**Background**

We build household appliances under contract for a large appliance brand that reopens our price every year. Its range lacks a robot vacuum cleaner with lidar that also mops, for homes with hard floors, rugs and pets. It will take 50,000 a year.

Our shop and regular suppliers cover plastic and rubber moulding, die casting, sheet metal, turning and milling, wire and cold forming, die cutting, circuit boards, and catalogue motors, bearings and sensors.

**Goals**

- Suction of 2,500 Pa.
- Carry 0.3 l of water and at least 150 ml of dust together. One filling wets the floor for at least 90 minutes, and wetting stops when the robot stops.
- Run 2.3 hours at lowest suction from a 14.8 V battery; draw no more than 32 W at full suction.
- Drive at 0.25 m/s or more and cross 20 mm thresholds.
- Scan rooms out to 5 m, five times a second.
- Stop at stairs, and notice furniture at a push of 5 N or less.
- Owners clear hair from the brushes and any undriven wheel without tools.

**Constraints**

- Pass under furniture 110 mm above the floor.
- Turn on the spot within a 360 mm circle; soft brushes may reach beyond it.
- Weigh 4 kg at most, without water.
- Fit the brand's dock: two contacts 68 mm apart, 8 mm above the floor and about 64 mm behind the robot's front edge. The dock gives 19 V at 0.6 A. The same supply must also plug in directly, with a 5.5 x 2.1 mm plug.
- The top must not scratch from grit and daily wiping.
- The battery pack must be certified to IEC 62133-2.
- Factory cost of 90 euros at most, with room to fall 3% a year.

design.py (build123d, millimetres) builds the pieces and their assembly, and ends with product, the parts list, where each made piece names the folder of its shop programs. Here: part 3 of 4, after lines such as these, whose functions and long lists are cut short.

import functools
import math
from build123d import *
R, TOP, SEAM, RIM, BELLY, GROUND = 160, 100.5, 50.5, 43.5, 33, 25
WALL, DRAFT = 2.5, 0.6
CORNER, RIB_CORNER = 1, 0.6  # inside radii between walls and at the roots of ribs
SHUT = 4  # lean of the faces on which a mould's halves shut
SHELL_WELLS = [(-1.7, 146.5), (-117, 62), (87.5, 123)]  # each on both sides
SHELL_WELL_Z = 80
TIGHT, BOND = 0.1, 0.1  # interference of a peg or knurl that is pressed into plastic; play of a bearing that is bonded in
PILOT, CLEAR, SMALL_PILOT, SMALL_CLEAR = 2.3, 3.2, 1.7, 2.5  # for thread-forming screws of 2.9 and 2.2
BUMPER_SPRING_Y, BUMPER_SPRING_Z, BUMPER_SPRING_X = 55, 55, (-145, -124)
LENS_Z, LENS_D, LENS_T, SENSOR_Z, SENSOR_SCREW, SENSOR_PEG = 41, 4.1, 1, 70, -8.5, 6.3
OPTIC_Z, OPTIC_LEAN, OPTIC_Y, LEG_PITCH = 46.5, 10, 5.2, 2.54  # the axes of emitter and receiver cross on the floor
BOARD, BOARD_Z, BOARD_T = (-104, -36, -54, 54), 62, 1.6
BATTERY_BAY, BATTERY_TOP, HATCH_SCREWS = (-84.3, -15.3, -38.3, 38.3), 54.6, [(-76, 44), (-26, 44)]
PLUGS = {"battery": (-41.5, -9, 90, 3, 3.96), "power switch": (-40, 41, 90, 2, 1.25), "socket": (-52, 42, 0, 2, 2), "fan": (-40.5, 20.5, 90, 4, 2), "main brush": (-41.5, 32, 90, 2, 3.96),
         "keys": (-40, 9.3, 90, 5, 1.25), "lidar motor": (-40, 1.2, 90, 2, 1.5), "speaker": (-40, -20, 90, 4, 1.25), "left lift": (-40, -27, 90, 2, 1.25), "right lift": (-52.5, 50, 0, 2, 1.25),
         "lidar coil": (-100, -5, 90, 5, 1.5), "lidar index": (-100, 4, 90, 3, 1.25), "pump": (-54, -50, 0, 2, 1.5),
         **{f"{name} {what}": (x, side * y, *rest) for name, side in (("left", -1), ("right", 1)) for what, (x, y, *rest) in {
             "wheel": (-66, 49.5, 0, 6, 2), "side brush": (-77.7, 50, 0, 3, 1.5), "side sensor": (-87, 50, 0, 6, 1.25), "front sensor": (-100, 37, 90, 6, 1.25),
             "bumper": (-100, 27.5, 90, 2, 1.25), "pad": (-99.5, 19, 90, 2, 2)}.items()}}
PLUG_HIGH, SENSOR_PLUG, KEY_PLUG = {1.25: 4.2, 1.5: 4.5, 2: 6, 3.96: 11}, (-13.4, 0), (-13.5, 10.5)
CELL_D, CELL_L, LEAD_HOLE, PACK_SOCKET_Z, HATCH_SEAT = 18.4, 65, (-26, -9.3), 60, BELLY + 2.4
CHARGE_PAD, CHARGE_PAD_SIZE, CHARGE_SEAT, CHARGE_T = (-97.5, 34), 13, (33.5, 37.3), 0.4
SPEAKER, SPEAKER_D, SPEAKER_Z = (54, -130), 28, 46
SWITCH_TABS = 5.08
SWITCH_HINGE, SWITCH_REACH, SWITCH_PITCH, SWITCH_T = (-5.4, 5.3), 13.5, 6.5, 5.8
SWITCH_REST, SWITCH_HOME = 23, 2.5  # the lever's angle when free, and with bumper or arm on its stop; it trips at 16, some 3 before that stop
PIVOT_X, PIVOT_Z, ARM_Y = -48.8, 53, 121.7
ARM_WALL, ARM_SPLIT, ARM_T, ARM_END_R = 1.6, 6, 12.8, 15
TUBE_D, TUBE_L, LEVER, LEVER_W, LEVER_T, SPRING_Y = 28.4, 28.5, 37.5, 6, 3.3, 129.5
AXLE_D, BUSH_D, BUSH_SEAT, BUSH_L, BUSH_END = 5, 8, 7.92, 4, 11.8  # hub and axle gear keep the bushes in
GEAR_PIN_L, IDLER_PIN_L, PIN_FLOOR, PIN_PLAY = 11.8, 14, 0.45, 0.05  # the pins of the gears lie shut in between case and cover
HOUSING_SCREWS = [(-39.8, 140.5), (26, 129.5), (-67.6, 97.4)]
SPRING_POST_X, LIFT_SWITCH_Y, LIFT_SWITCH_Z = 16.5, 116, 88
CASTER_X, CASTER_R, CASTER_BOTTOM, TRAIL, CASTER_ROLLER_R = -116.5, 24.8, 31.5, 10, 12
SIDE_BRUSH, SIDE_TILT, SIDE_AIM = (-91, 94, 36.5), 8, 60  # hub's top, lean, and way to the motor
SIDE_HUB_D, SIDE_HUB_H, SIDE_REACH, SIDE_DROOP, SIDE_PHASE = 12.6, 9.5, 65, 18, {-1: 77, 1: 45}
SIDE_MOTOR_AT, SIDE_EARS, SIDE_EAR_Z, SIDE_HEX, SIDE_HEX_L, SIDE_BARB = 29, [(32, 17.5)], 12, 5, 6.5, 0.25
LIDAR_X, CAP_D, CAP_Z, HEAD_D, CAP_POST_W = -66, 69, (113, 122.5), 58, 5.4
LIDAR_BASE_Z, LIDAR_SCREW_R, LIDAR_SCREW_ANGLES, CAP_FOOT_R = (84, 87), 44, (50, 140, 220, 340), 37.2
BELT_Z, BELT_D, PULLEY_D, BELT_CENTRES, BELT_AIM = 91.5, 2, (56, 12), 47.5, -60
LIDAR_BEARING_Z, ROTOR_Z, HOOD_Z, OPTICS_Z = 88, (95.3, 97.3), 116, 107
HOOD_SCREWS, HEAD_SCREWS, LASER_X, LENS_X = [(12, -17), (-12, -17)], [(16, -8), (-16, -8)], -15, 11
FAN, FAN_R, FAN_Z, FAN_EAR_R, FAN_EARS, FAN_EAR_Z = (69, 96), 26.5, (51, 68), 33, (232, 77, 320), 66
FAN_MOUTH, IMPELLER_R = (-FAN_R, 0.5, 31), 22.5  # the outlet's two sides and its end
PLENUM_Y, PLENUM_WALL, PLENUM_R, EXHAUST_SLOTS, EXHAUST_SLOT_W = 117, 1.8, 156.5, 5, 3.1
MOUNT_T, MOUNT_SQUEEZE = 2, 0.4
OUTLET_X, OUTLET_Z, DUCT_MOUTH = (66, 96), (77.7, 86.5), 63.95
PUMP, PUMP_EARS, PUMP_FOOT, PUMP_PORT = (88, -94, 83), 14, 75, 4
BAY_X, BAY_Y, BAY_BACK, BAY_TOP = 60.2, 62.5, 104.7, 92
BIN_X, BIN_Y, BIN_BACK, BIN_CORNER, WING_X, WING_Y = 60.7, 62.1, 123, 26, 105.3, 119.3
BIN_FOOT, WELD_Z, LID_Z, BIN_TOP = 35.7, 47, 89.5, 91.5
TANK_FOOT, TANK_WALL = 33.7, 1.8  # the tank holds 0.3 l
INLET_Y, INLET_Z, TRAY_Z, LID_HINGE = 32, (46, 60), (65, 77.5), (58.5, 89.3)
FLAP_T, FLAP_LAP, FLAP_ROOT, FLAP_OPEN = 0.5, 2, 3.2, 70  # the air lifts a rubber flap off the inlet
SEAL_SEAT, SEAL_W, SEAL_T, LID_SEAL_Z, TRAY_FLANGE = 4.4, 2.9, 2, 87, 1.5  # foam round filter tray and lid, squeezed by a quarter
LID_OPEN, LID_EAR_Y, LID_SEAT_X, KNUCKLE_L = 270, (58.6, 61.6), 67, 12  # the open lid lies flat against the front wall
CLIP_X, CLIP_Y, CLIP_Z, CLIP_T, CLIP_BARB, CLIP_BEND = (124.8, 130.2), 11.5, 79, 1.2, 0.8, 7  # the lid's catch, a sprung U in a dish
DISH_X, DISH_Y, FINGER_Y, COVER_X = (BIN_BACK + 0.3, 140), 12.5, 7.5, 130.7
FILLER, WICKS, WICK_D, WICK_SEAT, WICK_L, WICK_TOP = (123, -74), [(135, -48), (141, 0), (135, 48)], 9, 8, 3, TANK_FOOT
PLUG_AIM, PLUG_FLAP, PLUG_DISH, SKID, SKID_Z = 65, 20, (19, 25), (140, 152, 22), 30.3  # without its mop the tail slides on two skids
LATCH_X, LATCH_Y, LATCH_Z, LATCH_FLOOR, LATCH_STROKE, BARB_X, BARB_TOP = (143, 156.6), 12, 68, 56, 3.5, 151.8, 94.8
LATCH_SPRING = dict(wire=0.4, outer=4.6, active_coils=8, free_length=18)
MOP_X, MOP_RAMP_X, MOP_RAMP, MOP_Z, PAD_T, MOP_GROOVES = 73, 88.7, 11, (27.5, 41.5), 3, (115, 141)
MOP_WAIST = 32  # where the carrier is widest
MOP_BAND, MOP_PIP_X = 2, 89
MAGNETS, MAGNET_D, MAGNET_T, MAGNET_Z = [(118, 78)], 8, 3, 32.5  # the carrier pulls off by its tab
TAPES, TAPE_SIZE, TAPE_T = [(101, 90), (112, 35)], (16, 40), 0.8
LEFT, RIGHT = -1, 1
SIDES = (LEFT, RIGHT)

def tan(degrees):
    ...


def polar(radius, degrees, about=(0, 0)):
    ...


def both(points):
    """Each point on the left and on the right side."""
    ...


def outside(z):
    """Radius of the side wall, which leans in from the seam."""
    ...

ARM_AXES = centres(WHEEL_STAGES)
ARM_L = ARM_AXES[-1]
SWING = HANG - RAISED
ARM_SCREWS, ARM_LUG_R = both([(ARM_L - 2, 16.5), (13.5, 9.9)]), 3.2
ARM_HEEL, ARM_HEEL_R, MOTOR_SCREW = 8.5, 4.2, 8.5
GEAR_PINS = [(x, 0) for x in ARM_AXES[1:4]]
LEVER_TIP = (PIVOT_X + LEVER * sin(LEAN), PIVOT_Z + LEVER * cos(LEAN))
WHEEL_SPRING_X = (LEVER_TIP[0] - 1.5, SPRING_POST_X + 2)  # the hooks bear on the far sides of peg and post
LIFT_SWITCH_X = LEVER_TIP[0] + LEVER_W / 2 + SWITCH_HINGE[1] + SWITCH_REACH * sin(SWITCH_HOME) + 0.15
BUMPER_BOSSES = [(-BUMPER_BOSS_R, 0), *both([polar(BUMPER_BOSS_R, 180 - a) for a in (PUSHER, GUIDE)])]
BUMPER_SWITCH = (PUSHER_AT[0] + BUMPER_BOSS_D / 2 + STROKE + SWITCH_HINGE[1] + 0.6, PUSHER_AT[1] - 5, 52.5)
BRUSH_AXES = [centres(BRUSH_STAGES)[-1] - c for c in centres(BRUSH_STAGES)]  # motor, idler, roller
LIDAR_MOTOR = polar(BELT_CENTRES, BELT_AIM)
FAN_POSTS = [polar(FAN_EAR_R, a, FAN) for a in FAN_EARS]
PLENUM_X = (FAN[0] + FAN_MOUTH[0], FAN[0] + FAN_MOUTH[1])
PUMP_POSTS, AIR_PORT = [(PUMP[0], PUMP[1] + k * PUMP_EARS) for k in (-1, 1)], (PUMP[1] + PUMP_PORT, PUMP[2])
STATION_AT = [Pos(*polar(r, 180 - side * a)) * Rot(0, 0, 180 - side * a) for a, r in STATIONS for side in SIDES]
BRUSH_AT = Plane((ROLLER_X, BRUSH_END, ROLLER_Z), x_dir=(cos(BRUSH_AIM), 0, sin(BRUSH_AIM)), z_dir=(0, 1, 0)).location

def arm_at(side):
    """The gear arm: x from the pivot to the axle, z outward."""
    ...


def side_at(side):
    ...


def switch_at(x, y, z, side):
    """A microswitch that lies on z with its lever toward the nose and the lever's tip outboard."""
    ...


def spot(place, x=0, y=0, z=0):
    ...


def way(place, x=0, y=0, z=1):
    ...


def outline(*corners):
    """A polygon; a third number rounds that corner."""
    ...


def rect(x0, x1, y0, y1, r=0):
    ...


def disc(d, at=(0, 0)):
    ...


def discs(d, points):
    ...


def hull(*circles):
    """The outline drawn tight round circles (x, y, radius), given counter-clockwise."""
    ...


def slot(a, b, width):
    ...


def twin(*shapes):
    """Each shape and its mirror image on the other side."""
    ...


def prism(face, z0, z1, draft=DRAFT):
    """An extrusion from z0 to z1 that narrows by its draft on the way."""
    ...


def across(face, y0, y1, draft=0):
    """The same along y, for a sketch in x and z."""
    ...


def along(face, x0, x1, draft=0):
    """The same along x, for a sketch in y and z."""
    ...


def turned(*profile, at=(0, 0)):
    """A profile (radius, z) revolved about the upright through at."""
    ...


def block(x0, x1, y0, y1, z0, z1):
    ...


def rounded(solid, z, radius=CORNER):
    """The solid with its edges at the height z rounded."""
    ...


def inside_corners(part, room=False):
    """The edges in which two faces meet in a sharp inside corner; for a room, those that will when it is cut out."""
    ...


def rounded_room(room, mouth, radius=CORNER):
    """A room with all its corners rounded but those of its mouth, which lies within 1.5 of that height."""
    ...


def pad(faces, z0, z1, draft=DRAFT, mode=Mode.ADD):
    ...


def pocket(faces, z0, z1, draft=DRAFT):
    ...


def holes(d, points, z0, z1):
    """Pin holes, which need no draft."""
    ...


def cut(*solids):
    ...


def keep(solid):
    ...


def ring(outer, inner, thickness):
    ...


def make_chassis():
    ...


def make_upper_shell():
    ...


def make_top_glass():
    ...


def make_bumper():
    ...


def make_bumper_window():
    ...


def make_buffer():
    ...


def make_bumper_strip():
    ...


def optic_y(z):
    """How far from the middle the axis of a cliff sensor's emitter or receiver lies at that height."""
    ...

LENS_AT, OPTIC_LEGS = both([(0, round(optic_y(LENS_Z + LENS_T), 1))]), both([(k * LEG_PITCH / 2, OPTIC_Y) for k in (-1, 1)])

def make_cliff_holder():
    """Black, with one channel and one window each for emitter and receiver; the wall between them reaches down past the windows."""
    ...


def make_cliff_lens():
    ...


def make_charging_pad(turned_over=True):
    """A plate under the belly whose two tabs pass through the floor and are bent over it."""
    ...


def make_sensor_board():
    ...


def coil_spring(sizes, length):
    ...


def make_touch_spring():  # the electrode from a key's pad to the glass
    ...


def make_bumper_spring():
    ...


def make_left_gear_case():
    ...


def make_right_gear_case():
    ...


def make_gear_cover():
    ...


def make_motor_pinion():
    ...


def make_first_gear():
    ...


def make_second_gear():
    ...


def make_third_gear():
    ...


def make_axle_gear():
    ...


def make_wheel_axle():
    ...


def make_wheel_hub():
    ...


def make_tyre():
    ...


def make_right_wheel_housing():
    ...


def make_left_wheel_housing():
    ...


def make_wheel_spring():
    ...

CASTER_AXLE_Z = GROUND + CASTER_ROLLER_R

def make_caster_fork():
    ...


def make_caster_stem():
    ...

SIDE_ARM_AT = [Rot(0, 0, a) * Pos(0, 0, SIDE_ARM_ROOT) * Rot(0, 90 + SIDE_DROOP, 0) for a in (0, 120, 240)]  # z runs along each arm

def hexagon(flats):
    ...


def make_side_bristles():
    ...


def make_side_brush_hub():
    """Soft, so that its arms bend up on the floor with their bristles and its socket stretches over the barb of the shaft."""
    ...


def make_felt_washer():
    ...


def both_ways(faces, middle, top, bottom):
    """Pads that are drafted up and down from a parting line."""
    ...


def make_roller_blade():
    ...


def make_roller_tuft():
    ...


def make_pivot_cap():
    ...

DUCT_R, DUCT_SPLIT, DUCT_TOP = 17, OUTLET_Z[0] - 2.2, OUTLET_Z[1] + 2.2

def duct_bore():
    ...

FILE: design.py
def make_fan_duct():
    (x0, x1), z, ears = OUTLET_X, FAN_Z[1], FAN_POSTS[:2]
    with BuildPart() as duct:
        pad(disc(2 * DUCT_R, FAN), DUCT_SPLIT, DUCT_TOP)
        pad(disc(2 * DUCT_R, FAN), DUCT_SPLIT, z + 2.1)
        add(prism(rect(x0 - 2.3, x1 + 2.3, DUCT_MOUTH - 3, FAN[1] + 10, 2), DUCT_SPLIT, DUCT_TOP) & block(0, R, DUCT_MOUTH, R, 0, TOP))
        pad([slot(FAN, ear, 6) for ear in ears], DUCT_SPLIT, DUCT_SPLIT + 2.2, 0)
        both_ways(discs(9.4, ears), DUCT_SPLIT, DUCT_SPLIT + 2.2, z)
        cut(rounded(prism(disc(2 * DUCT_R - 4, FAN), z + 1, OUTLET_Z[1] - 1, 1.2), OUTLET_Z[1] - 1))
        cut(duct_bore())
        pocket(discs(6.2, ears), DUCT_SPLIT + 3, z + 2.2)
        holes(CLEAR, ears, z, z + 3)
    return duct.part


def make_inlet_seal():
    return ring(2 * DUCT_R + 2, 2 * DUCT_R - 7, 3)


def make_duct_seal():
    x, z = (OUTLET_X[1] - OUTLET_X[0]) / 2, (OUTLET_Z[1] - OUTLET_Z[0]) / 2
    with BuildPart() as seal:
        pad(rect(-x - 2.8, x + 2.8, -z - 2.8, z + 2.8, 2), 0, 3, 0)
        pocket(rect(-x, x, -z, z, 1), 0, 3, 0)
    return seal.part


EXHAUST_FOAM_T = 4
EXHAUST_FOAM_PLAN = [(x, PLENUM_Y + 2) for x in PLENUM_X] + [(x, round(math.sqrt(PLENUM_R ** 2 - x ** 2), 1)) for x in reversed(PLENUM_X)]


def make_exhaust_foam():
    """The roof of the plenum, which deadens the fan's whine; no air goes through it."""
    with BuildPart() as foam:
        pad(outline(*EXHAUST_FOAM_PLAN), 0, EXHAUST_FOAM_T, 0)
    return foam.part


def make_fan_mount():
    return ring(12, 5.9, MOUNT_T)


NOZZLE_X = PUMP[0] + 6  # it stands on the pump's face, so that the tank can't push it back
NOZZLE_OUTSIDE = [(2.8, 0), (2.8, 4.8, 0.5), (6, 7, 1.3), (3.9, 10, 0.6), (5.6, 13.5)]  # radius and length, from the pump to the lip
NOZZLE_BORE = [(4.9, 14), (2.9, 9.9, 1.5), (4.7, 7.2, 0.4), (2.4, 5.6), (1.3, 5.6), (1.3, 0)]  # and back


def make_air_nozzle():
    """A cup on the pump's outlet that seals on the tank round its valve; its fold follows the container through the play behind the latch."""
    with BuildPart() as nozzle:
        add(turned(*NOZZLE_OUTSIDE, *NOZZLE_BORE))
    return nozzle.part


# Container and mop

def dust_plan(inset, front=None, corner=1.5):
    x0, x1, y, r = BIN_X + (inset if front is None else front), BIN_BACK - inset, BIN_Y - inset, BIN_CORNER - inset
    return outline((x0, -y, corner), (x1, -y, r), (x1, y, r), (x0, y, corner))


def wing_plan(inset):
    return rect(WING_X + inset, R + 10, inset / 2 - WING_Y, WING_Y - inset / 2)


def tank_wall(z0, z1, inset):
    return turned((0, z0), (outside(z0) - inset, z0), (outside(z1) - inset, z1), (0, z1))


def container_ports():
    """Inlet, outlet, the two holes of the lid's hinge and the air valve's, each from well outside its wall."""
    inlet, outlet = rect(-INLET_Y, INLET_Y, *INLET_Z, 2), rect(*OUTLET_X, *OUTLET_Z, 1)
    return [along(inlet, BIN_X - 1, BIN_X + 5, 1) + along(inlet, BIN_X - 1, 0), across(outlet, BIN_Y + 1, BIN_Y - 3.5, 1) + across(outlet, BIN_Y + 1, R),
            *twin(across(disc(2.25, LID_HINGE), LID_EAR_Y[0], R)), along(disc(4, AIR_PORT), 0, WING_X + 3.5)]


def plug_slot(near, far, width):
    """A strip along the flap of the filler plug."""
    return slot(polar(near, PLUG_AIM, FILLER), polar(far, PLUG_AIM, FILLER), width)


@functools.cache
def make_container():
    (lx0, lx1), (hx, hz), ceiling = LATCH_X, LID_HINGE, LID_Z - 0.5
    with BuildPart() as water:
        add(tank_wall(WELD_Z - 1, ceiling, TANK_WALL))
        pad(wing_plan(2.3), WELD_Z - 1, TOP, mode=Mode.INTERSECT)
        pocket([dust_plan(-0.6)], TOP - 10, WELD_Z - 2)
        pocket(rect(lx0 - 2.6, R + 5, -LATCH_Y - 3.2, LATCH_Y + 3.2), TOP - 10, LATCH_FLOOR - 2)
        pocket(rect(BIN_BACK - 2, lx0, -LATCH_Y - 3.2, LATCH_Y + 3.2), TOP - 10, CLIP_Z - 3.5)
        add(rounded_room(water.part, WELD_Z), mode=Mode.REPLACE)
        pocket(disc(25, FILLER), TOP - 10, BIN_TOP - 4.6)
        pocket(plug_slot(0, PLUG_DISH[1], 18), TOP - 10, BIN_TOP - 8.5)
    with BuildPart() as container:
        add(tank_wall(WELD_Z, BIN_TOP, 0))
        pad(wing_plan(0), WELD_Z, TOP, mode=Mode.INTERSECT)
        pad(dust_plan(0, corner=3.5), WELD_Z, BIN_TOP)
        fillet(inside_corners(container.part), CORNER)
        pad(dust_plan(2.3, 0, 3.5), WELD_Z, BIN_FOOT)
        cut(across(outline((BIN_X - 1, BIN_FOOT + 3), (BIN_X - 1, BIN_FOOT - 1), (BIN_X + 3, BIN_FOOT - 1)), -R, R))  # lead-in for the bay
        add(twin(across(slot(LID_HINGE, (BIN_X + 3, hz), 2 * (BIN_TOP - hz)), *LID_EAR_Y)))  # ears of the lid's hinge
        cut(water.part)
        pocket(dust_plan(2.1), BIN_TOP + 0.01, WELD_Z + 2)  # dust chamber
        cut(rounded(prism(dust_plan(4.4, 2.55), WELD_Z + 2.01, BIN_FOOT + 2), BIN_FOOT + 2))
        pocket(dust_plan(1.45, corner=2.15), LID_Z, TOP, 0)
        pocket(dust_plan(1.45, corner=2.15), LID_Z, LID_Z - 1.2, 33)  # lead-in for the seals
        pad(twin(*[rect(x, x + 1.5, BIN_Y - 6.5, BIN_Y - 2.2) for x in (BIN_X + 6, BIN_X + 34)], rect(BIN_BACK - 6.5, BIN_BACK - 2.2, 20, 21.5)), BIN_FOOT + 1, TRAY_Z[0])  # the filter tray stands on these
        pocket(outline((LID_SEAT_X, -BIN_Y - 1), (BIN_BACK - 0.5, -BIN_Y - 1, BIN_CORNER), (BIN_BACK - 0.5, BIN_Y + 1, BIN_CORNER), (LID_SEAT_X, BIN_Y + 1)), LID_Z, TOP, 0)  # seat of the lid
        pocket([rect(hx, LID_SEAT_X, -LID_EAR_Y[0], LID_EAR_Y[0]), rect(BIN_BACK - 2, CLIP_X[1], -DISH_Y, DISH_Y)], LID_Z, TOP, 0)
        cut(rounded_room(prism(rect(*DISH_X, -DISH_Y, DISH_Y), LID_Z + 0.3, CLIP_Z - 1.5), LID_Z))  # dish for the lid's catch and a finger
        cut(*container_ports())
        cut(rounded(prism(rect(lx0, lx1, -LATCH_Y, LATCH_Y), LATCH_FLOOR, TOP, -0.5), LATCH_FLOOR))  # latch pocket
        pocket(rect(lx0 + 5, R + 5, -9.5, 9.5), LATCH_Z - 2, TOP, -DRAFT)
        pocket(rect(COVER_X - 0.1, R + 5, -LATCH_Y - 2, LATCH_Y + 2), BIN_TOP - 1.8, TOP, 0)
        pocket(rect(DISH_X[0], COVER_X, -DISH_Y, DISH_Y), LID_Z, TOP, 0)
        pad(disc(3.4, ((lx0 + lx1) / 2, 0)), LATCH_FLOOR - 0.5, LATCH_Z - 4 - LATCH_STROKE)
        pocket([disc(21, FILLER), plug_slot(0, PLUG_FLAP, 10)], BIN_TOP - 2.6, TOP, 0)
        pocket(plug_slot(*PLUG_DISH, 14), BIN_TOP + 0.01, BIN_TOP - 6.5)  # a finger gets under the plug's flap here
        pocket(disc(13, FILLER), BIN_TOP - 2, BIN_TOP - 9)
    return container.part


FLAP_TOP = INLET_Z[1] + FLAP_ROOT + 0.6
FLAP_L = FLAP_TOP - INLET_Z[0] + FLAP_LAP
FLAP_AT = Pos(BIN_X + 2.1 + (BIN_TOP - FLAP_TOP) * tan(DRAFT), 0, FLAP_TOP) * Rot(0, 90 - DRAFT, 0)  # x runs down the inside of the front wall


def make_inlet_flap():
    with BuildPart() as flap:
        pad(rect(0, FLAP_L, -INLET_Y - FLAP_LAP, INLET_Y + FLAP_LAP, 1.5), 0, FLAP_T, 0)
    return flap.part


@functools.cache
def make_tank_base():
    def tray(inset, floor):
        with BuildPart() as solid:
            add(turned((0, floor), (R - 3.3 - inset, floor), (R - 3 - inset, 42.4 + inset / 2, CORNER), (R - 0.3 - inset, 45.2 + inset / 2), (outside(WELD_Z) - inset, WELD_Z), (0, WELD_Z)))
            pad(wing_plan(inset), WELD_Z + 0.01, TANK_FOOT - 1, mode=Mode.INTERSECT)
            pocket(dust_plan(2 - inset), TANK_FOOT - 1, WELD_Z + 1)
        return solid.part

    floor, (x0, x1, y) = TANK_FOOT + TANK_WALL, SKID
    with BuildPart() as base:
        add(tray(0, TANK_FOOT))
        cut(rounded(tray(TANK_WALL, floor).solid(), floor))
        # Outlets, magnet seats and skids
        pad(discs(WICK_SEAT + 3.4, WICKS), floor - 1, WICK_TOP - WICK_L + 0.3)
        both_ways(discs(MAGNET_D + 3.2, both(MAGNETS)), floor - 1, MAGNET_Z + MAGNET_T + TANK_WALL, MAGNET_Z + 0.1)
        add(twin(across(outline((x0 - 4, floor - 1), (x0 + 3, SKID_Z, 4), (x1 - 2, SKID_Z, 2), (x1 + 1, floor - 1)), 0, R) & prism(rect(0, R, y - 1.2, y + 1.2), floor, SKID_Z - 1)))
        pocket(discs(WICK_SEAT, WICKS), WICK_TOP - WICK_L, WICK_TOP, 1)
        holes(3, WICKS, MOP_Z[0], floor + 1)
        holes(MAGNET_D + BOND, both(MAGNETS), MAGNET_Z, MAGNET_Z + MAGNET_T)
    return base.part


def make_wick():
    with BuildPart() as wick:
        pad(disc(WICK_D), 0, WICK_L, 0)
    return wick.part


def lid_pin_holes():
    return twin(across(disc(2, LID_HINGE), BIN_Y - 11, R))


def clip_plan():
    return prism(rect(BIN_BACK - 3, R, -CLIP_Y, CLIP_Y), BIN_TOP, CLIP_Z - 1, SHUT)


def clip_gap():
    """The room between the two legs of the lid's catch."""
    x0, x1 = CLIP_X[0] + CLIP_T, CLIP_X[1] - CLIP_T
    return across(outline((x0 - 0.1, BIN_TOP), (x0 + 0.15, CLIP_Z + CLIP_T, 1.3), (x1 - 0.15, CLIP_Z + CLIP_T, 1.3), (x1 + 0.1, BIN_TOP)), -R, R) & clip_plan()


def make_bin_lid():
    (hx, hz), y, (x0, x1) = LID_HINGE, LID_EAR_Y[0] - 0.3, CLIP_X
    with BuildPart() as lid:
        pad([dust_plan(0.8, LID_SEAT_X + 0.3 - BIN_X), rect(BIN_X + 0.5, LID_SEAT_X + 3, -y, y), *twin(rect(hx, BIN_X + 3, y - KNUCKLE_L, y))], LID_Z, BIN_TOP, 0)
        add(twin(across(disc(2 * (BIN_TOP - hz), LID_HINGE), y - KNUCKLE_L, y)))
        add(prism(dust_plan(SEAL_SEAT - 0.05), LID_Z, LID_SEAL_Z) - prism(dust_plan(SEAL_SEAT + 1.5), LID_SEAL_Z, LID_Z))  # skirt for the seal
        pad([rect(x, x + 6, y - 0.8, y + 0.8) for x, y in both([(BIN_BACK - 13.5, 25), (BIN_X + 4.8, 25)])], LID_Z + 0.5, TRAY_Z[1] + 0.1)  # hold the filter tray down
        add(across(outline((BIN_BACK - 2, BIN_TOP), (BIN_BACK - 2, LID_Z), (x0 - 0.1, LID_Z), (x0 + 0.15, CLIP_Z, 2.5), (x1 - 0.15, CLIP_Z, 2.5), (x1 + 0.1, LID_Z), (x1, BIN_TOP)), -R, R) & clip_plan())
        add(twin(across(outline((x1 - 0.5, LID_Z - 4.5), (COVER_X + CLIP_BARB, LID_Z - 0.5), (COVER_X + CLIP_BARB, LID_Z), (x1 - 0.5, LID_Z)), FINGER_Y + 0.5, CLIP_Y - 0.6)))  # barbs, under the latch cover
        pad(rect(x1 - 0.5, x1 + 1.8, 0.5 - FINGER_Y, FINGER_Y - 0.5), LID_Z, BIN_TOP, 0)  # a finger presses this tab and lifts the lid by it
        cut(clip_gap(), *lid_pin_holes())
    return lid.part


FILTER_PLAN, FILTER_T, FILTER_FOAM_T = (BIN_X + 6, BIN_BACK - 10.2, -49.8, 49.8), 8, 3
FILTER_Z = TRAY_Z[1] - TRAY_FLANGE - FILTER_T


def filter_plan(grow):
    x0, x1, y0, y1 = FILTER_PLAN
    return rect(x0 - grow, x1 + grow, y0 - grow, y1 + grow, 2 + grow)


def make_filter_tray():
    """Filter and foam are pushed into it from below and pull out again; the suction holds them against its grid."""
    (z0, z1), (x0, x1, _, _) = TRAY_Z, FILTER_PLAN
    middle, under = (x0 + x1) / 2, z1 - TRAY_FLANGE
    with BuildPart() as frame:  # round the filter; the tray is cored outside it
        pad(dust_plan(-3), under, z1, 0)
        pad(rect(BIN_X, x1 + 1.7, -51.5, 51.5), z1, z0 - 1)
        fillet(inside_corners(frame.part), RIB_CORNER)
    with BuildPart() as tray:
        pad(dust_plan(SEAL_SEAT - 0.05), z1, z0)
        pad(dust_plan(2.7), z1, under, 0)
        pocket(filter_plan(0.05), z0, under, 0.5)
        pocket([rect(x, x + 21, y, y + 22.5, 1) for x in (middle - 22.1, middle + 1.1) for y in (-47.3, -23.2, 0.8, 24.8)], under - 1, z1 + 1, 0)
        cut(*(rounded(prism(dust_plan(SEAL_SEAT + 1.6), z0 - 0.01, under), under, RIB_CORNER) - frame.part).solids())
        add(along(outline((-14, z1), (14, z1), (12, LID_Z - 0.3, 4), (-12, LID_Z - 0.3, 4)), x0, x1) & prism(rect(middle - 1, middle + 1, -20, 20), z1, LID_Z))  # two fingers lift it by this fin
    return tray.part


def make_chamber_seal():
    with BuildPart() as seal:
        pad(dust_plan(SEAL_SEAT - SEAL_W, corner=2.5), 0, SEAL_T, 0)
        pocket(dust_plan(SEAL_SEAT + 0.05), 0, SEAL_T, 0)
    return seal.part


def make_filter_foam():
    with BuildPart() as foam:
        pad(filter_plan(0.6), 0, FILTER_FOAM_T, 0)
    return foam.part


def make_filler_plug():
    """Airtight on one thin bead; it peels out by its flap."""
    with BuildPart() as plug:
        add(turned((0, 0), (10, 0, 0.6), (10, -2.4), (6.35, -2.4), (6.3, -5.2), (6.7, -5.8, 0.4), (5.8, -7.6), (5.1, -7.6), (5, -2.4), (0, -2.4)))
        pad(slot((0, 0), (PLUG_FLAP - 4.5, 0), 9), -2.4, -0.6, 0)
    return plug.part


def make_latch():
    """A finger presses it down, hooks behind its lip and draws the container out."""
    x0, x1, y, top = LATCH_X[0] + 0.2, LATCH_X[1] - 0.2, LATCH_Y - 0.2, BIN_TOP - 1.8
    floor, lip = LATCH_Z + 2.2, LATCH_Z + 4.7
    section = outline((x0, LATCH_Z), (x1, LATCH_Z), (x1, lip), (x1 - 1.8, lip), (x1 - 1.8, floor), (x0 + 2.4, floor, 2), (x0 + 2.4, top - 2.2, 2), (x1, top - 2.2), (x1, top), (x0, top))
    barb = outline((BARB_X - 3.4, top - 1), (BARB_X - 3.4, BAY_TOP - 0.3), (BARB_X - 0.6, BARB_TOP), (BARB_X, BARB_TOP), (BARB_X, top - 1))
    with BuildPart() as latch:
        add([across(face, 0, side * half, 0.5) for face, half in ((section, y), (barb, 7)) for side in SIDES])
        pad(disc(3.4, ((x0 + x1) / 2, 0)), LATCH_Z + 0.5, LATCH_Z - 4, 0)
    return latch.part


def make_latch_cover():
    z = BIN_TOP - 1.8
    with BuildPart() as cover:
        pad(rect(COVER_X, R, -LATCH_Y - 1.9, LATCH_Y + 1.9), z, BIN_TOP, 0)
        pad(disc(2 * outside(BIN_TOP)), z, BIN_TOP, 0, Mode.INTERSECT)
        pocket([rect(BARB_X - 3.7, BARB_X + 0.2, -7.3, 7.3), rect(DISH_X[0], DISH_X[1], -FINGER_Y, FINGER_Y, 2)], z, BIN_TOP, 0)
    return cover.part


def make_latch_spring():
    return coil_spring(LATCH_SPRING, LATCH_Z - LATCH_FLOOR)


def mop_side(lift, front):
    """Side view of the carrier's underside, lifted."""
    z = MOP_Z[0] + lift
    return (front, z + (MOP_RAMP_X - front) * tan(MOP_RAMP)), (MOP_RAMP_X, z, 10 - lift), (R + 10, z)


def tape_plan(grow=0):
    return rect(-TAPE_SIZE[0] / 2 - grow, TAPE_SIZE[0] / 2 + grow, -TAPE_SIZE[1] / 2 - grow, TAPE_SIZE[1] / 2 + grow)


def make_mop_carrier():
    z0, z1 = MOP_Z
    on_rim = lambda x, side: Rot(0, 0, side * math.degrees(math.acos(x / R)))
    band = across(outline(*mop_side(MOP_BAND, MOP_X + 4), (R + 10, z0 - 1), (MOP_X - 2, z0 - 1), (MOP_X - 2, MOP_WAIST - 0.2)), -R - 5, R + 5)
    with BuildPart() as carrier:
        add(turned((0, z0), (R - 0.9, z0), (R - 0.6, MOP_WAIST), (R - 0.8, z1, 0.8), (0, z1)))
        keep(across(outline(*mop_side(0, MOP_X), (R + 10, z1 + 0.3), (MOP_X + 13, z1 + 0.3, 20), (MOP_X + 0.3, z1 - 3.2, 5), (MOP_X, MOP_WAIST)), -R - 5, R + 5))
        cut(across(outline(*mop_side(2.4, MOP_X - 2), (R + 10, TOP), (MOP_X - 2, TOP)), -R - 5, R + 5) & prism(disc(2 * R - 6), z0, TOP, -DRAFT))
        fillet(inside_corners(carrier.part), CORNER)
        cut(band - prism(disc(2 * R - 2.6), MOP_WAIST, z0 - 2))  # step along the lower edge
        for end in (z1 + 1, z0 - 1):
            pocket([on_rim(x, side) * rect(R - 1.1, R + 2, -0.5, 0.5) for x in MOP_GROOVES for side in SIDES], MOP_WAIST, end, -DRAFT)
        pad([on_rim(MOP_PIP_X, side) * disc(2.2, (R - 1.3, 0)) for side in SIDES], z0 + MOP_BAND + 0.2, MOP_WAIST, 0)
        add(across(outline((R - 1.5, MOP_WAIST), (R + 3.3, MOP_WAIST), (R + 2.6, MOP_WAIST + 1.5), (R - 1.5, MOP_WAIST + 4.5)), -12, 12) & prism(rect(R - 5, R + 5, -10, 10), MOP_WAIST, TOP))  # finger tab
        # Seats and holes
        pad(discs(MAGNET_D + 3.2, both(MAGNETS)), z0 + 1, MAGNET_Z - 0.1)
        holes(MAGNET_D + BOND, both(MAGNETS), MAGNET_Z - MAGNET_T, MAGNET_Z)
        pocket([Pos(*p) * tape_plan(0.3) for p in both(TAPES)], z0, z0 + TAPE_T, 0)
        pad(discs(WICK_SEAT + 7.6, WICKS), z0 + 1, TANK_FOOT - 0.1)  # these sleeves fit round the tank's outlets and take the drag
        pocket(discs(WICK_SEAT + 3.9, WICKS), TANK_FOOT, z0)
    return carrier.part


PAD_BEND_R, PAD_NOSE, PAD_R = 10, 19, R - 0.5


def make_mop_pad():
    """Flat cloth whose front edge is turned up along the carrier's ramp; x = 0 is the start of the bend."""
    arc, sweep_r = math.radians(MOP_RAMP) * (PAD_BEND_R + PAD_T / 2), PAD_BEND_R + PAD_T
    start = MOP_RAMP_X + PAD_BEND_R * tan(MOP_RAMP / 2)
    half = math.sqrt(PAD_R ** 2 - start ** 2)
    with BuildPart() as cloth:
        pad(disc(2 * PAD_R, (-start, 0)), 0, PAD_T, 0)
        keep(block(0, R, -R, R, 0, PAD_T))
        with BuildSketch(Plane.YZ):
            Polygon((-half, 0), (half, 0), (half, PAD_T), (-half, PAD_T), align=None)
        revolve(axis=Axis((0, 0, sweep_r), (0, 1, 0)), revolution_arc=MOP_RAMP)
        nose = outline((0, -half), (0, half), (arc - PAD_NOSE, half, 8), (arc - PAD_NOSE, -half, 8))
        add(prism(nose, 0, PAD_T, 0).rotate(Axis((0, 0, sweep_r), (0, 1, 0)), MOP_RAMP))
    return cloth.part


# Bought parts, to their sizes

def pan_screw(d, length, head, high, point):
    with BuildPart() as screw:
        add(turned((0, -length), (d / 2 - min(point, 0.4 * d), -length), (d / 2, point - length), (d / 2, 0), (head / 2, 0), (head / 2, high / 2), (head / 3, high), (0, high)))
        pocket([rect(-a, a, -b, b) for a, b in ((0.27 * head, 0.06 * head), (0.06 * head, 0.27 * head))], high * 0.4, high, 0)
    return screw.part


def make_tapping_screw(d, length):
    return pan_screw(d, length, *{2.2: (4.2, 1.8), 2.9: (5.5, 2.4)}[d], 0.8 * d)


def make_machine_screw(d, length):
    return pan_screw(d, length, 2 * d, {2: 1.6, 2.5: 2.1}[d], 0.12 * d)


def make_dowel(d, length):
    with BuildPart() as pin:
        pad(disc(d), 0, length, 0)
        chamfer(pin.edges().filter_by(GeomType.CIRCLE), d / 10)
    return pin.part


def make_knurled_pin(d, length):
    with BuildPart() as pin:
        add(make_dowel(d, length))
        pad(disc(d + TIGHT), length - 3.5, length - 0.3, 0)
    return pin.part


def make_magnet():
    with BuildPart() as magnet:
        pad(disc(MAGNET_D), 0, MAGNET_T, 0)
    return magnet.part


def make_hook_tape():
    with BuildPart() as tape:
        pad(tape_plan(), 0, TAPE_T, 0)
    return tape.part


def make_clip():
    with BuildPart() as clip:
        add(ring(9, 4, 0.7))
        pocket(outline((0, -1.7), (2.5, -1.7), (5, -2), (5, 2), (2.5, 1.7), (0, 1.7)), 0, 0.7, 0)
    return clip.part


MOTOR_THREAD_L = 4


def make_motor(d, length, boss, boss_high, shaft, screw, thread):
    """A brushed can motor; its face lies on z = 0."""
    with BuildPart() as motor:
        add(turned((0, boss_high), (boss / 2, boss_high), (boss / 2, 0), (d / 2, 0, 0.9), (d / 2, 3 - length), (d / 2 - 0.5, 3 - length), (d / 2 - 0.5, -length), (boss / 2, -length),
                   (boss / 2, -length - 1.2), (0, -length - 1.2)))
        pad([rect(k * d / 3 - 0.2, k * d / 3 + 0.2, -1.2, 1.2) for k in (-1, 1)], -length, -length - 2.5, 0)
        holes(shaft + 0.04, [(0, 0)], -3, boss_high)
        holes(thread, [(-screw, 0), (screw, 0)], -MOTOR_THREAD_L, 0)
    return motor.part


def make_motor_shaft(d, length):
    with BuildPart() as shaft:
        pad(disc(d), -2.9, length, 0)
        chamfer(shaft.edges().group_by(Axis.Z)[-1], 0.2)
    return shaft.part


WHEEL_MOTOR_L = 30.8


def make_wheel_motor():
    z = -WHEEL_MOTOR_L - 1.2
    with BuildPart() as motor:
        add(make_motor(24.4, WHEEL_MOTOR_L, 6.4, 1.5, 2, MOTOR_SCREW, 2))
        pad(disc(23), z, z - 1.3, 0)  # encoder board, with magnet disc, Hall sensors and socket
        pad([disc(11), rect(-2, 2, 6.5, 8), rect(6.5, 8, -2, 2), rect(-5, 5, -10, -6.5)], z - 1.3, z - 4.3, 0)
    return motor.part


def make_side_motor():
    with BuildPart() as unit:
        pad(hull((0, 0, 12), (SIDE_MOTOR_AT, 0, 14)), 6, 17, 0)
        pad(disc(9), 1, 6, 0)
        pad(disc(24.4, (SIDE_MOTOR_AT, 0)), 17, 33, 0)
        pad([disc(6, (SIDE_MOTOR_AT, 0))] + [rect(SIDE_MOTOR_AT - 1.2, SIDE_MOTOR_AT + 1.2, y - 0.2, y + 0.2) for y in (-8, 8)], 33, 35, 0)
        add(Rot(0, SIDE_TILT, 0) * prism(slot(*both(SIDE_EARS), 7), SIDE_EAR_Z, SIDE_EAR_Z + 2, 0).cut(*[prism(f, 0, 20, 0) for f in discs(CLEAR, both(SIDE_EARS))]))
        holes(6.05, [(0, 0)], 1, 12)
    return unit.part


def make_side_motor_shaft():
    with BuildPart() as shaft:
        pad(disc(6), 0, 11.95, 0)
        pad(hexagon(SIDE_HEX), 0, -SIDE_HEX_L, 0)
        add(turned((0, -SIDE_HEX_L), (SIDE_HEX / 2 + SIDE_BARB + 0.03, -SIDE_HEX_L), (SIDE_HEX / 2 - 0.4, -SIDE_HEX_L - 2), (0, -SIDE_HEX_L - 2)))
    return shaft.part


def make_fan_housing():
    (z0, z1), (x0, x1, y) = FAN_Z, FAN_MOUTH
    with BuildPart() as fan:
        pad([disc(2 * FAN_R), rect(x0, x1, 0, y)], z0, z1, 0)
        pad(disc(28), z0 - 10, z0, 0)  # motor with its driver
        pad([slot((0, 0), polar(FAN_EAR_R, a), 10) for a in FAN_EARS], FAN_EAR_Z, z1, 0)
        pocket([disc(2 * FAN_R - 3), rect(x0 + 1.5, x1 - 1.5, 0, y)], z0 + 1.5, z1 - 1.5, 0)
        holes(24, [(0, 0)], z1 - 2, z1)
        holes(3.04, [(0, 0)], z0 - 8, z0 + 2)
        holes(6.1, [polar(FAN_EAR_R, a) for a in FAN_EARS], FAN_EAR_Z, z1)
    return fan.part


def make_fan_impeller():
    z0, z1 = FAN_Z
    with BuildPart() as impeller:
        add(turned((0, z0 - 7.95), (1.5, z0 - 7.95), (1.5, z0 + 2.2), (IMPELLER_R, z0 + 2.2), (IMPELLER_R, z0 + 3.4), (6, z0 + 3.4), (2, z0 + 9), (0, z0 + 9)))
        pad([slot(polar(9.5, a), polar(IMPELLER_R - 0.7, a + 45), 1) for a in range(0, 360, 40)], z0 + 3, z1 - 3, 0)
        add(turned((11.5, z1 - 3.2), (IMPELLER_R, z1 - 3.2), (IMPELLER_R, z1 - 2.2), (11.5, z1 - 2.2)))
    return impeller.part


def make_air_pump():
    """Peristaltic, so that its tube is pinched shut whenever it stands; x runs along its shaft."""
    foot, ears = PUMP_FOOT - PUMP[2], both([(0, PUMP_EARS)])
    with BuildPart() as pump:
        add([along(rect(-9, 9, foot, -foot, 3), -6, 6), along(rect(-6, 6, -5, 5, 3), -31, -6), *twin(along(disc(3, (PUMP_PORT, 0)), 6, 12))])
        pad(slot(*ears, 6), foot, foot + 2, 0)
        holes(SMALL_CLEAR, ears, foot, foot + 2)
        cut(along(disc(10.2), -4, 4), along(disc(3.04), 4, 6), *twin(along(disc(1.5, (PUMP_PORT, 0)), 6, 12)))
    return pump.part


def make_pump_rotor():
    with BuildPart() as rotor:
        add([along(disc(10), -3.95, 3.95), along(disc(3), 0, 5.8)])
    return rotor.part


def make_air_valve():
    """A duckbill, drawn shut; it lets air into the tank and no water out."""
    with BuildPart() as valve:
        add(turned((0.9, -0.8), (3, -0.8), (3, 0), (2.2, 0), (2.2, 2.4), (2.5, 2.6), (2, 3.6), (0.6, 8), (0, 8), (0, 7), (0.9, 4)))
    return valve.part


def make_cliff_optic():
    """A 3 mm emitter or receiver whose legs are formed to lean it and reach its board."""
    body, high = Pos(0, optic_y(OPTIC_Z), OPTIC_Z) * Rot(-OPTIC_LEAN, 0, 0), 5.3
    with BuildPart() as optic:
        add(body * turned((0, 0), (1.5, 0, 1.4), (1.5, high - 1), (1.9, high - 1), (1.9, high), (0, high)))
        pad([rect(x - 0.25, x + 0.25, y - 0.25, y + 0.25) for x, y in OPTIC_LEGS if y > 0], OPTIC_Z + high - 0.5, SENSOR_Z + BOARD_T + 0.8, 0)
    return optic.part


def make_battery():
    """Four 18650 cells and their protection board in a sleeve."""
    x, z, r = (BATTERY_BAY[0] + BATTERY_BAY[1] - CELL_L - 3) / 2, BELLY + 2 + 9.65, 9.65
    with BuildPart() as pack:
        add([along(disc(2 * r, ((k - 1.5) * (CELL_D + 0.3), z)), x, x + CELL_L + 3) for k in range(4)])
        add(along(rect(-1.5 * CELL_D, 1.5 * CELL_D, z - r + 2.5, z + r - 2.5), x, x + CELL_L + 3))
        pad(Pos(*LEAD_HOLE) * rect(-4.2, 4.2, -5.9, 5.9), z, PACK_SOCKET_Z, 0)  # socket, JST VH with 3 pins
    return pack.part


def make_switch_case():
    with BuildPart() as case:
        pad(rect(-6.4, 6.4, -1.5, 5), 0, SWITCH_T, 0)
        pad([rect(x - 0.25, x + 0.25, -5, -1.5) for x in (-SWITCH_TABS, 0, SWITCH_TABS)], 2.3, 3.5, 0)
        holes(2, [(k * SWITCH_PITCH / 2, 0) for k in (-1, 1)], 0, SWITCH_T)
        holes(1.3, [SWITCH_HINGE], 1.2, 4.6)
    return case.part


def make_switch_lever():
    with BuildPart() as lever:
        pad([disc(1.2), rect(0, SWITCH_REACH, -0.15, 0.15)], 1.3, 4.5, 0)
    return lever.part


def make_rocker_housing():
    with BuildPart() as housing:
        pad(rect(-7.5, 7.5, -5.25, 5.25, 1), 0, 1.5, 0)
        pad(rect(-6.6, 6.6, -4.1, 4.1), 0, -10.5, 0)
        add([across(outline((k * 6.55, -0.8), (k * 7.3, -2.4), (k * 6.55, -6.8)), -1.9, 1.9) for k in (-1, 1)])  # snap wedges
        pad([rect(x - 0.4, x + 0.4, -1.4, 1.4) for x in (0, 5)], -10.5, -16.5, 0)
        pocket(rect(-5.6, 5.6, -3.4, 3.4), 2, -4, 0)
        cut(across(disc(1.3, (0, 0.75)), -3.85, 3.85))
    return housing.part


def make_rocker():
    with BuildPart() as rocker:
        add(across(outline((0, 1.05), (4.9, 2), (5, -1), (3.5, -2), (-3.5, -2), (-5, -1), (-4.9, 2)), -3.25, 3.25))
        add(across(disc(1.2), -3.8, 3.8))
    return rocker.part


def make_jack():
    with BuildPart() as jack:
        add(turned((0, -13), (3.25, -13), (3.25, -8), (4, -8), (4, 0), (5, 0), (5, 2), (2.85, 2), (2.85, -7), (1, -7), (1, 1), (0, 1)))
    return jack.part


def make_jack_nut():
    with BuildPart() as nut:
        pad(hexagon(10), 0, 2, 0)
        holes(8, [(0, 0)], 0, 2)
    return nut.part


def make_speaker():
    r = SPEAKER_D / 2
    with BuildPart() as speaker:
        add(turned((0, 1.2), (4.8, 2), (r - 2, 0.6), (r - 2, 0), (r, 0), (r, 1.1), (r - 2.3, 1.1), (r - 2.6, 3.1), (6.75, 3.1), (6.75, 5), (0, 5)))
    return speaker.part


def make_belt():
    (big, small), c = (d / 2 for d in PULLEY_D), BELT_CENTRES
    with BuildPart() as belt:
        path = hull((0, 0, big), (c, 0, small)).outer_wire()
        with BuildSketch(Plane(path @ 0, z_dir=path % 0)):
            Circle(BELT_D / 2)
        sweep(path=path)
    return belt.part


def make_ranging_head():
    """Laser, receiving lens and imager board on one rigid frame."""
    z = ROTOR_Z[1] + 4
    with BuildPart() as head:
        add(across(outline((-21, z - 3), (-8, z - 3), (-8, OPTICS_Z), (3, OPTICS_Z), (3, z - 3), (21, z - 3), (21, OPTICS_Z + 7), (-21, OPTICS_Z + 7)), -2.5, 7))
        add([across(rect(-22, 22, z + 2, OPTICS_Z + 7.5), -4.1, -2.5), across(disc(6.5, (LASER_X, OPTICS_Z)), 7, 16), across(disc(12, (LENS_X, OPTICS_Z)), 7, 18)])
        pad([rect(x - 3.5, x + 3.5, y - 3, -2) for x, y in HEAD_SCREWS], z, z + 2, 0)
        cut(across(disc(3.5, (LASER_X, OPTICS_Z)), 15, 16), across(disc(9, (LENS_X, OPTICS_Z)), 16, 18))
        holes(SMALL_CLEAR, HEAD_SCREWS, z, z + 2)
    return head.part


def make_index_sensor():
    with BuildPart() as sensor:
        pad(rect(-2, 2, -2.9, 2.9), 0, 6, 0)
        pocket(rect(-3, 3, -1.1, 1.1), 2.5, 6, 0)
    return sensor.part

def make_pleated_filter():
    x0, x1, y0, y1 = FILTER_PLAN
    high, pleats = FILTER_T, 12
    pitch = (y1 - y0 - 3) / pleats
    zigzag = [(y0 + 1.5 + k * pitch / 2, 0.3 + (k % 2) * (high - 1.4)) for k in range(2 * pleats + 1)]
    with BuildPart() as pack:
        pad(filter_plan(0), 0, high, 0)
        pocket(rect(x0 + 1.5, x1 - 1.5, y0 + 1.6, y1 - 1.6), 0, high, 0)
        add(along(outline(*zigzag, *[(y, z + 0.8) for y, z in reversed(zigzag)]), x0 + 1, x1 - 1))
    return pack.part


# Leads, bodies and the order of assembly

NAME = {LEFT: "left", RIGHT: "right"}


def lead(d, finish, *corners, bodies=()):
    """A cable along straight runs between the corners, with a bend at each; bodies carry its first points, the frame the rest."""
    points = [Vector(c) for c in corners]
    runs = [(b - a).normalized() for a, b in zip(points, points[1:])]
    through = [(points[0], runs[0])]
    for corner, before, after in zip(points[1:], runs, runs[1:]):
        reach = 3.3 * d * tan(before.get_angle(after) / 2)
        through += [(corner - before * reach, before), (corner + after * reach, after)]
    through.append((points[-1], runs[-1]))
    return {"d": d, "finish": finish, "through": [[bodies[k] if k < len(bodies) else "frame", list(p), list(way)] for k, (p, way) in enumerate(through)]}


def plug(name, z, pin=1):
    """The last two corners of a core that comes down from z onto its pin of a plug on the main board."""
    x, y, turn, pins, pitch = PLUGS[name]
    at = polar((pin - (pins + 1) / 2) * pitch, turn, (x, y))
    return [Vector(*at, z), Vector(*at, BOARD_Z + BOARD_T + PLUG_HIGH[pitch])]


def pair(d, finish, half, *corners, into=None, return_pin=2, bodies=()):
    """A feed core and a black return side by side; they start half either side of the first corner and end in a plug, given by its name and the height they come from."""
    ends = [plug(*into, pin) if into else [] for pin in (1, return_pin)]
    points = [Vector(c) for c in corners] + [(a + b) / 2 for a, b in zip(*ends)]
    runs = [(b - a).normalized() for a, b in zip(points, points[1:])]
    side, offsets = Vector(half).normalized(), [Vector(half)]
    for before, after in zip(runs, runs[1:] + runs[-1:]):
        middle = (before + after).normalized()
        side = (side - before * side.dot(before)).normalized()
        offsets.append((side - before * side.dot(middle) / before.dot(middle)) * 0.55 * d)
        side -= middle * 2 * side.dot(middle)
    return [lead(d, colour, *[p + offset * k for p, offset in zip(points[:len(corners)], offsets)], *end, bodies=bodies) for k, colour, end in zip((1, -1), (finish, "black rubber"), ends)]


def side_leads(side):
    name, s = NAME[side], side
    arm, tilted, bump_at, lift_at = arm_at(s), side_at(s), switch_at(*BUMPER_SWITCH, s), switch_at(LIFT_SWITCH_X, LIFT_SWITCH_Y, LIFT_SWITCH_Z, s)
    encoder, brush_motor = spot(arm, 8.2, 0, -WHEEL_MOTOR_L - 5.5), spot(tilted, SIDE_MOTOR_AT, 0, 35)
    stations = {"front": (STATION_AT[s > 0], 82.5), "side": (STATION_AT[2 + (s > 0)], 86)}
    sockets = {where: spot(at, SENSOR_PLUG[0], SENSOR_PLUG[1] - 2.5, SENSOR_Z + BOARD_T + PLUG_HIGH[1.25]) for where, (at, _) in stations.items()}
    lift, bump = (spot(at, -SWITCH_TABS / 2, -5, SWITCH_T / 2) for at in (lift_at, bump_at))
    tab = (CHARGE_PAD[0], s * (CHARGE_PAD[1] + CHARGE_PAD_SIZE / 2 - 1.5), CHARGE_SEAT[1] + CHARGE_T)
    return [*pair(1.6, "red plastic", way(arm, 0, -2 * s, 0), encoder, (encoder[0], s * 72, encoder[2]), (-46, s * 68, 79), into=(f"{name} wheel", 79), bodies=[f"{name} arm"]),
            *pair(1.1, "red plastic", way(tilted, 0, -8 * s, 0), brush_motor, (*brush_motor[:2], 84), into=(f"{name} side brush", 82)),
            *[core for where, (at, z) in stations.items() for core in pair(1.1, "grey plastic", way(at, 0, -0.625, 0), sockets[where], (*sockets[where][:2], z), into=(f"{name} {where} sensor", z))],
            *pair(0.9, "blue plastic", (0, SWITCH_TABS / 2, 0), bump, (-106.5, *bump[1:]), (-106.5, s * 72, 75), into=(f"{name} bumper", 75)),
            *pair(0.9, "green plastic", (0, -s * SWITCH_TABS / 2, 0), lift, (-21.5, *lift[1:]), (-23, s * 96, lift[2]), (-42, 70, 87) if s > 0 else (-20, -25, 77), into=(f"{name} lift", 77)),
            lead(1.4, "red plastic" if s > 0 else "black rubber", tab, (*tab[:2], 46), (-107.5, s * 32, 52), (-107.5, s * 28, 77), *plug(f"{name} pad", 77, 1 if s > 0 else 2))]


def copies(name, count=2, first=1):
    return [f"{name}-{k}" for k in range(first, first + count)]


def share(name, side, each=1):
    """The copies of a piece that belong to one side."""
    return copies(name, each, 1 + each * (side > 0))


def put(names, direction=None, travel=30, **more):
    return {"put": [names] if isinstance(names, str) else names, **({"from": list(direction), "travel": travel} if direction else {}), **more}


def hinge(name, on, at, axis, moves=None, **more):
    return {"name": name, "type": "hinge", "on": on, "moves": moves or name, "at": list(at), "axis": list(axis), **more}


def made(material, finish, *names, **more):
    return {n: {"folder": n.lower().replace(" ", "_"), "material": material, "finish": finish, **more} for n in names}


def bought(what, material, finish, grams, **more):
    return {"bought": what, "material": material, "finish": finish, "grams": grams, **more}


def face_threads(d, pitch, x):
    return [{"male": False, "d": d, "pitch": pitch, "from": [k * x, 0, 0], "to": [k * x, 0, -MOTOR_THREAD_L]} for k in (-1, 1)]


UP, DOWN, FLIP = (0, 0, 1), (0, 0, -1), Rot(180, 0, 0)
WHEEL_GEARS = ("Motor pinion", "First gear", "Second gear", "Third gear", "Axle gear")


def gear_case(side):
    return f"{NAME[side].title()} gear case-1"


def wheel_housing(side):
    return f"{NAME[side].title()} wheel housing-1"


def gear_bodies(side):
    return [f"{NAME[side]} {part}" for part in ("wheel motor", "first gear", "second gear", "third gear", "wheel")]


def side_bodies(side):
    name, one = NAME[side], lambda piece, each=1: share(piece, side, each)
    return {f"{name} arm": [gear_case(side), *one("Gear cover"), *one("Wheel motor"), *one("Gear pin", 3), *one("Axle bush", 2), *one("Wheel motor screw", 2), *one("Arm screw", 4)],
            **dict(zip(gear_bodies(side), [one("Wheel motor shaft") + one("Motor pinion"), one("First gear"), one("Second gear"), one("Third gear"),
                                           one("Axle gear") + one("Wheel axle") + one("Wheel hub") + one("Tyre")])),
            f"{name} side brush": one("Side motor shaft") + one("Side brush hub") + one("Felt washer") + one("Side bristles", 3),
            f"{name} lift switch": one("Lift switch lever"), f"{name} bumper switch": one("Bumper switch lever")}


def side_joints(side):
    name, arm = NAME[side], arm_at(side)
    lift, bump = switch_at(LIFT_SWITCH_X, LIFT_SWITCH_Y, LIFT_SWITCH_Z, side), switch_at(*BUMPER_SWITCH, side)
    return [hinge(f"{name} suspension", "frame", spot(arm), (0, -1, 0), f"{name} arm", range=[0, round(SWING, 1)]),
            *[hinge(body, f"{name} arm", spot(arm, x), (0, -1, 0)) for body, x in zip(gear_bodies(side), ARM_AXES)],
            hinge(f"{name} side brush", "frame", spot(side_at(side)), way(side_at(side), z=side)),  # sweeps inward at the front
            hinge(f"{name} lift switch", "frame", spot(lift, *SWITCH_HINGE, SWITCH_T / 2), way(lift, z=-1), range=[SWITCH_HOME - SWITCH_REST, 1.5]),
            hinge(f"{name} bumper switch", "frame", spot(bump, *SWITCH_HINGE, SWITCH_T / 2), way(bump, z=-1), range=[0, SWITCH_REST - SWITCH_HOME + 1.5])]


def side_joins(side):
    one, case = lambda piece, each=1: share(piece, side, each), gear_case(side)
    (hub,), (axle,), (brush,) = one("Wheel hub"), one("Wheel axle"), one("Side brush hub")
    return [[one("Axle bush", 2)[0], case, "press"], [one("Axle bush", 2)[1], *one("Gear cover"), "press"], *[[pin, case, "press"] for pin in one("Gear pin", 3)],
            [*one("Motor pinion"), *one("Wheel motor shaft"), "press"], [*one("Axle gear"), axle, "press"], [hub, axle, "press"], [*one("Tyre"), hub, "press"],
            [brush, *one("Side motor shaft"), "snap"], *[[brush, bundle, "overmould"] for bundle in one("Side bristles", 3)],
            [*one("Lift switch"), wheel_housing(side), "press"], [*one("Bumper switch"), "Chassis-1", "press"],  # on pegs, and kept there by the shell
            [*one("Charging pad"), "Chassis-1", "stake"]]  # its tabs are bent over


def station_joins(k):
    holder, board = f"Cliff holder-{k}", f"Sensor board-{k}"
    return [[holder, "Chassis-1", "glue"], *[[lens, holder, "glue"] for lens in copies("Cliff lens", first=2 * k - 1)], *[[f"Cliff {part}-{k}", board, "solder"] for part in ("emitter", "receiver")]]


def station_steps(k):
    return [{"group": f"holder {k}", "steps": [put(f"Cliff holder-{k}"), put(copies("Cliff lens", first=2 * k - 1), DOWN, 4)]}, put(f"@holder {k}", UP, 35),
            {"group": f"sensor {k}", "steps": [put(f"Sensor board-{k}"), put([f"Cliff emitter-{k}", f"Cliff receiver-{k}"], DOWN, 6)]}, put(f"@sensor {k}", UP, 30)]


def arm_steps(side):
    one, out, inward = lambda piece, each=1: share(piece, side, each), (0, side, 0), (0, -side, 0)
    name = NAME[side]
    return [{"group": f"{name} gear cover", "steps": [put(one("Gear cover")), put(one("Axle bush", 2)[1], inward, 8)]},
            {"group": f"{name} axle", "steps": [put(one("Wheel axle")), put(one("Axle gear"), out, 15)]},
            {"group": f"{name} wheel", "steps": [put(one("Wheel hub")), put(one("Tyre"), inward, 20)]},
            {"group": f"{name} arm", "steps": [
                put(gear_case(side)), put(one("Axle bush", 2)[0], inward, 8), put(one("Wheel motor") + one("Wheel motor shaft"), inward, 40), put(one("Wheel motor screw", 2), out, 12),
                put(one("Motor pinion"), out, 12), put(one("Gear pin", 3), out, 15), put(one("First gear"), out, 15), put(one("Third gear"), out, 15), put(one("Second gear"), out, 15),
                put(f"@{name} axle", out, 35), put(f"@{name} gear cover", out, 12), put(one("Arm screw", 4), out, 15), put(f"@{name} wheel", inward, 20)]},
            put(f"@{name} arm", UP, 100), put(wheel_housing(side), UP, 50), put(one("Housing screw", 3), DOWN, 30), put(one("Wheel spring"), UP, 15),
            put(one("Lift switch") + one("Lift switch lever"), UP, 10)]


def side_brush_steps(side):
    one = lambda piece, each=1: share(piece, side, each)
    return [{"group": f"{NAME[side]} side brush", "steps": [put(one("Side brush hub")), *[put(bundle, way(side_brush_at(side) * arm), 15) for bundle, arm in zip(one("Side bristles", 3), SIDE_ARM_AT)]]},
            put(one("Felt washer"), way(side_at(side), z=-1), 15), put(f"@{NAME[side]} side brush", way(side_at(side), z=-1), 20)]


def side_brush_at(side):
    return side_at(side) * Rot(0, 0, SIDE_PHASE[side])


if __name__ == "__main__":
    screw, arm_screw, small_screw = make_tapping_screw(2.9, 9.5), make_tapping_screw(2.2, 9.5), make_tapping_screw(2.2, 6.5)
    m2_screw, long_m2_screw, m25_screw = make_machine_screw(2, 4), make_machine_screw(2, 5), make_machine_screw(2.5, 5)
    gear_cover, wheel_motor, wheel_motor_shaft, motor_pinion = make_gear_cover(), make_wheel_motor(), make_motor_shaft(2, 6.5), make_motor_pinion()
    first_gear, second_gear, third_gear, axle_gear = make_first_gear(), make_second_gear(), make_third_gear(), make_axle_gear()
    wheel_axle, wheel_hub, tyre, wheel_spring = make_wheel_axle(), make_wheel_hub(), make_tyre(), make_wheel_spring()
    gear_pin, lid_pin, axle_bush = make_dowel(2, GEAR_PIN_L), make_knurled_pin(2, 10), ring(BUSH_D, AXLE_D, BUSH_L)
    switch_case, switch_lever, bumper_spring = make_switch_case(), make_switch_lever(), make_bumper_spring()
    side_motor, side_motor_shaft, side_brush_hub, side_bristles, felt_washer = make_side_motor(), make_side_motor_shaft(), make_side_brush_hub(), make_side_bristles(), make_felt_washer()
    roller_tuft, pivot_cap, fan_mount, wick, chamber_seal = make_roller_tuft(), make_pivot_cap(), make_fan_mount(), make_wick(), make_chamber_seal()
    roller_blade, magnet, hook_tape, cliff_holder, cliff_optic = make_roller_blade(), make_magnet(), make_hook_tape(), make_cliff_holder(), make_cliff_optic()
    cliff_lens, sensor_board, touch_spring, charging_pad = make_cliff_lens(), make_sensor_board(), make_touch_spring(), make_charging_pad()
    arms, lidar, caster, fan = [arm_at(s) for s in SIDES], Pos(LIDAR_X, 0), Pos(CASTER_X, 0), Pos(*FAN)
    lift_switches = [switch_at(LIFT_SWITCH_X, LIFT_SWITCH_Y, LIFT_SWITCH_Z, s) for s in SIDES]
    bumper_switches = [switch_at(*BUMPER_SWITCH, s) for s in SIDES]
    brush_motor, lidar_motor = BRUSH_AT * Pos(BRUSH_AXES[0], 0), lidar * Pos(*LIDAR_MOTOR, LIDAR_BASE_Z[0])
    caster_axle, latch_middle, lengthwise, toward_motor = Pos(CASTER_X + TRAIL, 0, CASTER_AXLE_Z) * Rot(90, 0, 0), sum(LATCH_X) / 2, Rot(0, 90, 0), Rot(0, 0, 180)
    assembly = Compound(children=[
        make_chassis(),  # Chassis-1
        make_upper_shell(),  # Upper shell-1
        make_top_glass(),  # Top glass-1
        *[Pos(*p, SHELL_WELL_Z - WALL) * FLIP * screw for p in both(SHELL_WELLS)],  # Shell screw
        make_bumper(),  # Bumper-1
        make_bumper_window(),  # Bumper window-1
        make_buffer(),  # Buffer-1
        make_bumper_strip(),  # Bumper strip-1
        *[Pos(*p, SEAM - 2) * FLIP * arm_screw for p in BUMPER_BOSSES],  # Bumper screw
        *[Pos(BUMPER_SPRING_X[0], s * BUMPER_SPRING_Y, BUMPER_SPRING_Z) * lengthwise * bumper_spring for s in SIDES],  # Bumper spring
        *[at * switch_case for at in bumper_switches],  # Bumper switch
        *[at * Pos(*SWITCH_HINGE) * Rot(0, 0, SWITCH_REST) * switch_lever for at in bumper_switches],  # Bumper switch lever
        arms[0] * make_left_gear_case(),  # Left gear case-1
        arms[1] * make_right_gear_case(),  # Right gear case-1
        *[at * gear_cover for at in arms],  # Gear cover
        *[at * Rot(0, 0, 90) * wheel_motor for at in arms],  # Wheel motor
        *[at * wheel_motor_shaft for at in arms],  # Wheel motor shaft
        *[at * Pos(*p, ARM_WALL) * m2_screw for at in arms for p in both([(0, MOTOR_SCREW)])],  # Wheel motor screw
        *[at * motor_pinion for at in arms],  # Motor pinion
        *[at * Pos(ARM_AXES[1], 0) * first_gear for at in arms],  # First gear
        *[at * Pos(ARM_AXES[2], 0) * second_gear for at in arms],  # Second gear
        *[at * Pos(ARM_AXES[3], 0) * third_gear for at in arms],  # Third gear
        *[at * Pos(ARM_L, 0) * axle_gear for at in arms],  # Axle gear
        *[at * Pos(*p, PIN_FLOOR) * gear_pin for at in arms for p in GEAR_PINS],  # Gear pin
        *[at * Pos(ARM_L, 0, z) * axle_bush for at in arms for z in (-BUSH_L - 1, BUSH_END - BUSH_L)],  # Axle bush
        *[at * Pos(ARM_L, 0) * wheel_axle for at in arms],  # Wheel axle
        *[at * Pos(ARM_L, 0) * wheel_hub for at in arms],  # Wheel hub
        *[at * Pos(ARM_L, 0) * tyre for at in arms],  # Tyre
        *[at * Pos(*p, ARM_T - 2.6) * arm_screw for at in arms for p in ARM_SCREWS],  # Arm screw
        make_left_wheel_housing(),  # Left wheel housing-1
        make_right_wheel_housing(),  # Right wheel housing-1
        *[Pos(x, s * y, PIVOT_Z - WALL) * FLIP * screw for s in SIDES for x, y in HOUSING_SCREWS],  # Housing screw
        *[Pos(WHEEL_SPRING_X[0], s * SPRING_Y, LEVER_TIP[1]) * lengthwise * wheel_spring for s in SIDES],  # Wheel spring
        *[at * switch_case for at in lift_switches],  # Lift switch
        *[at * Pos(*SWITCH_HINGE) * Rot(0, 0, SWITCH_HOME) * switch_lever for at in lift_switches],  # Lift switch lever
        caster * make_caster_fork(),  # Caster fork-1
        caster * make_caster_stem(),  # Caster stem-1
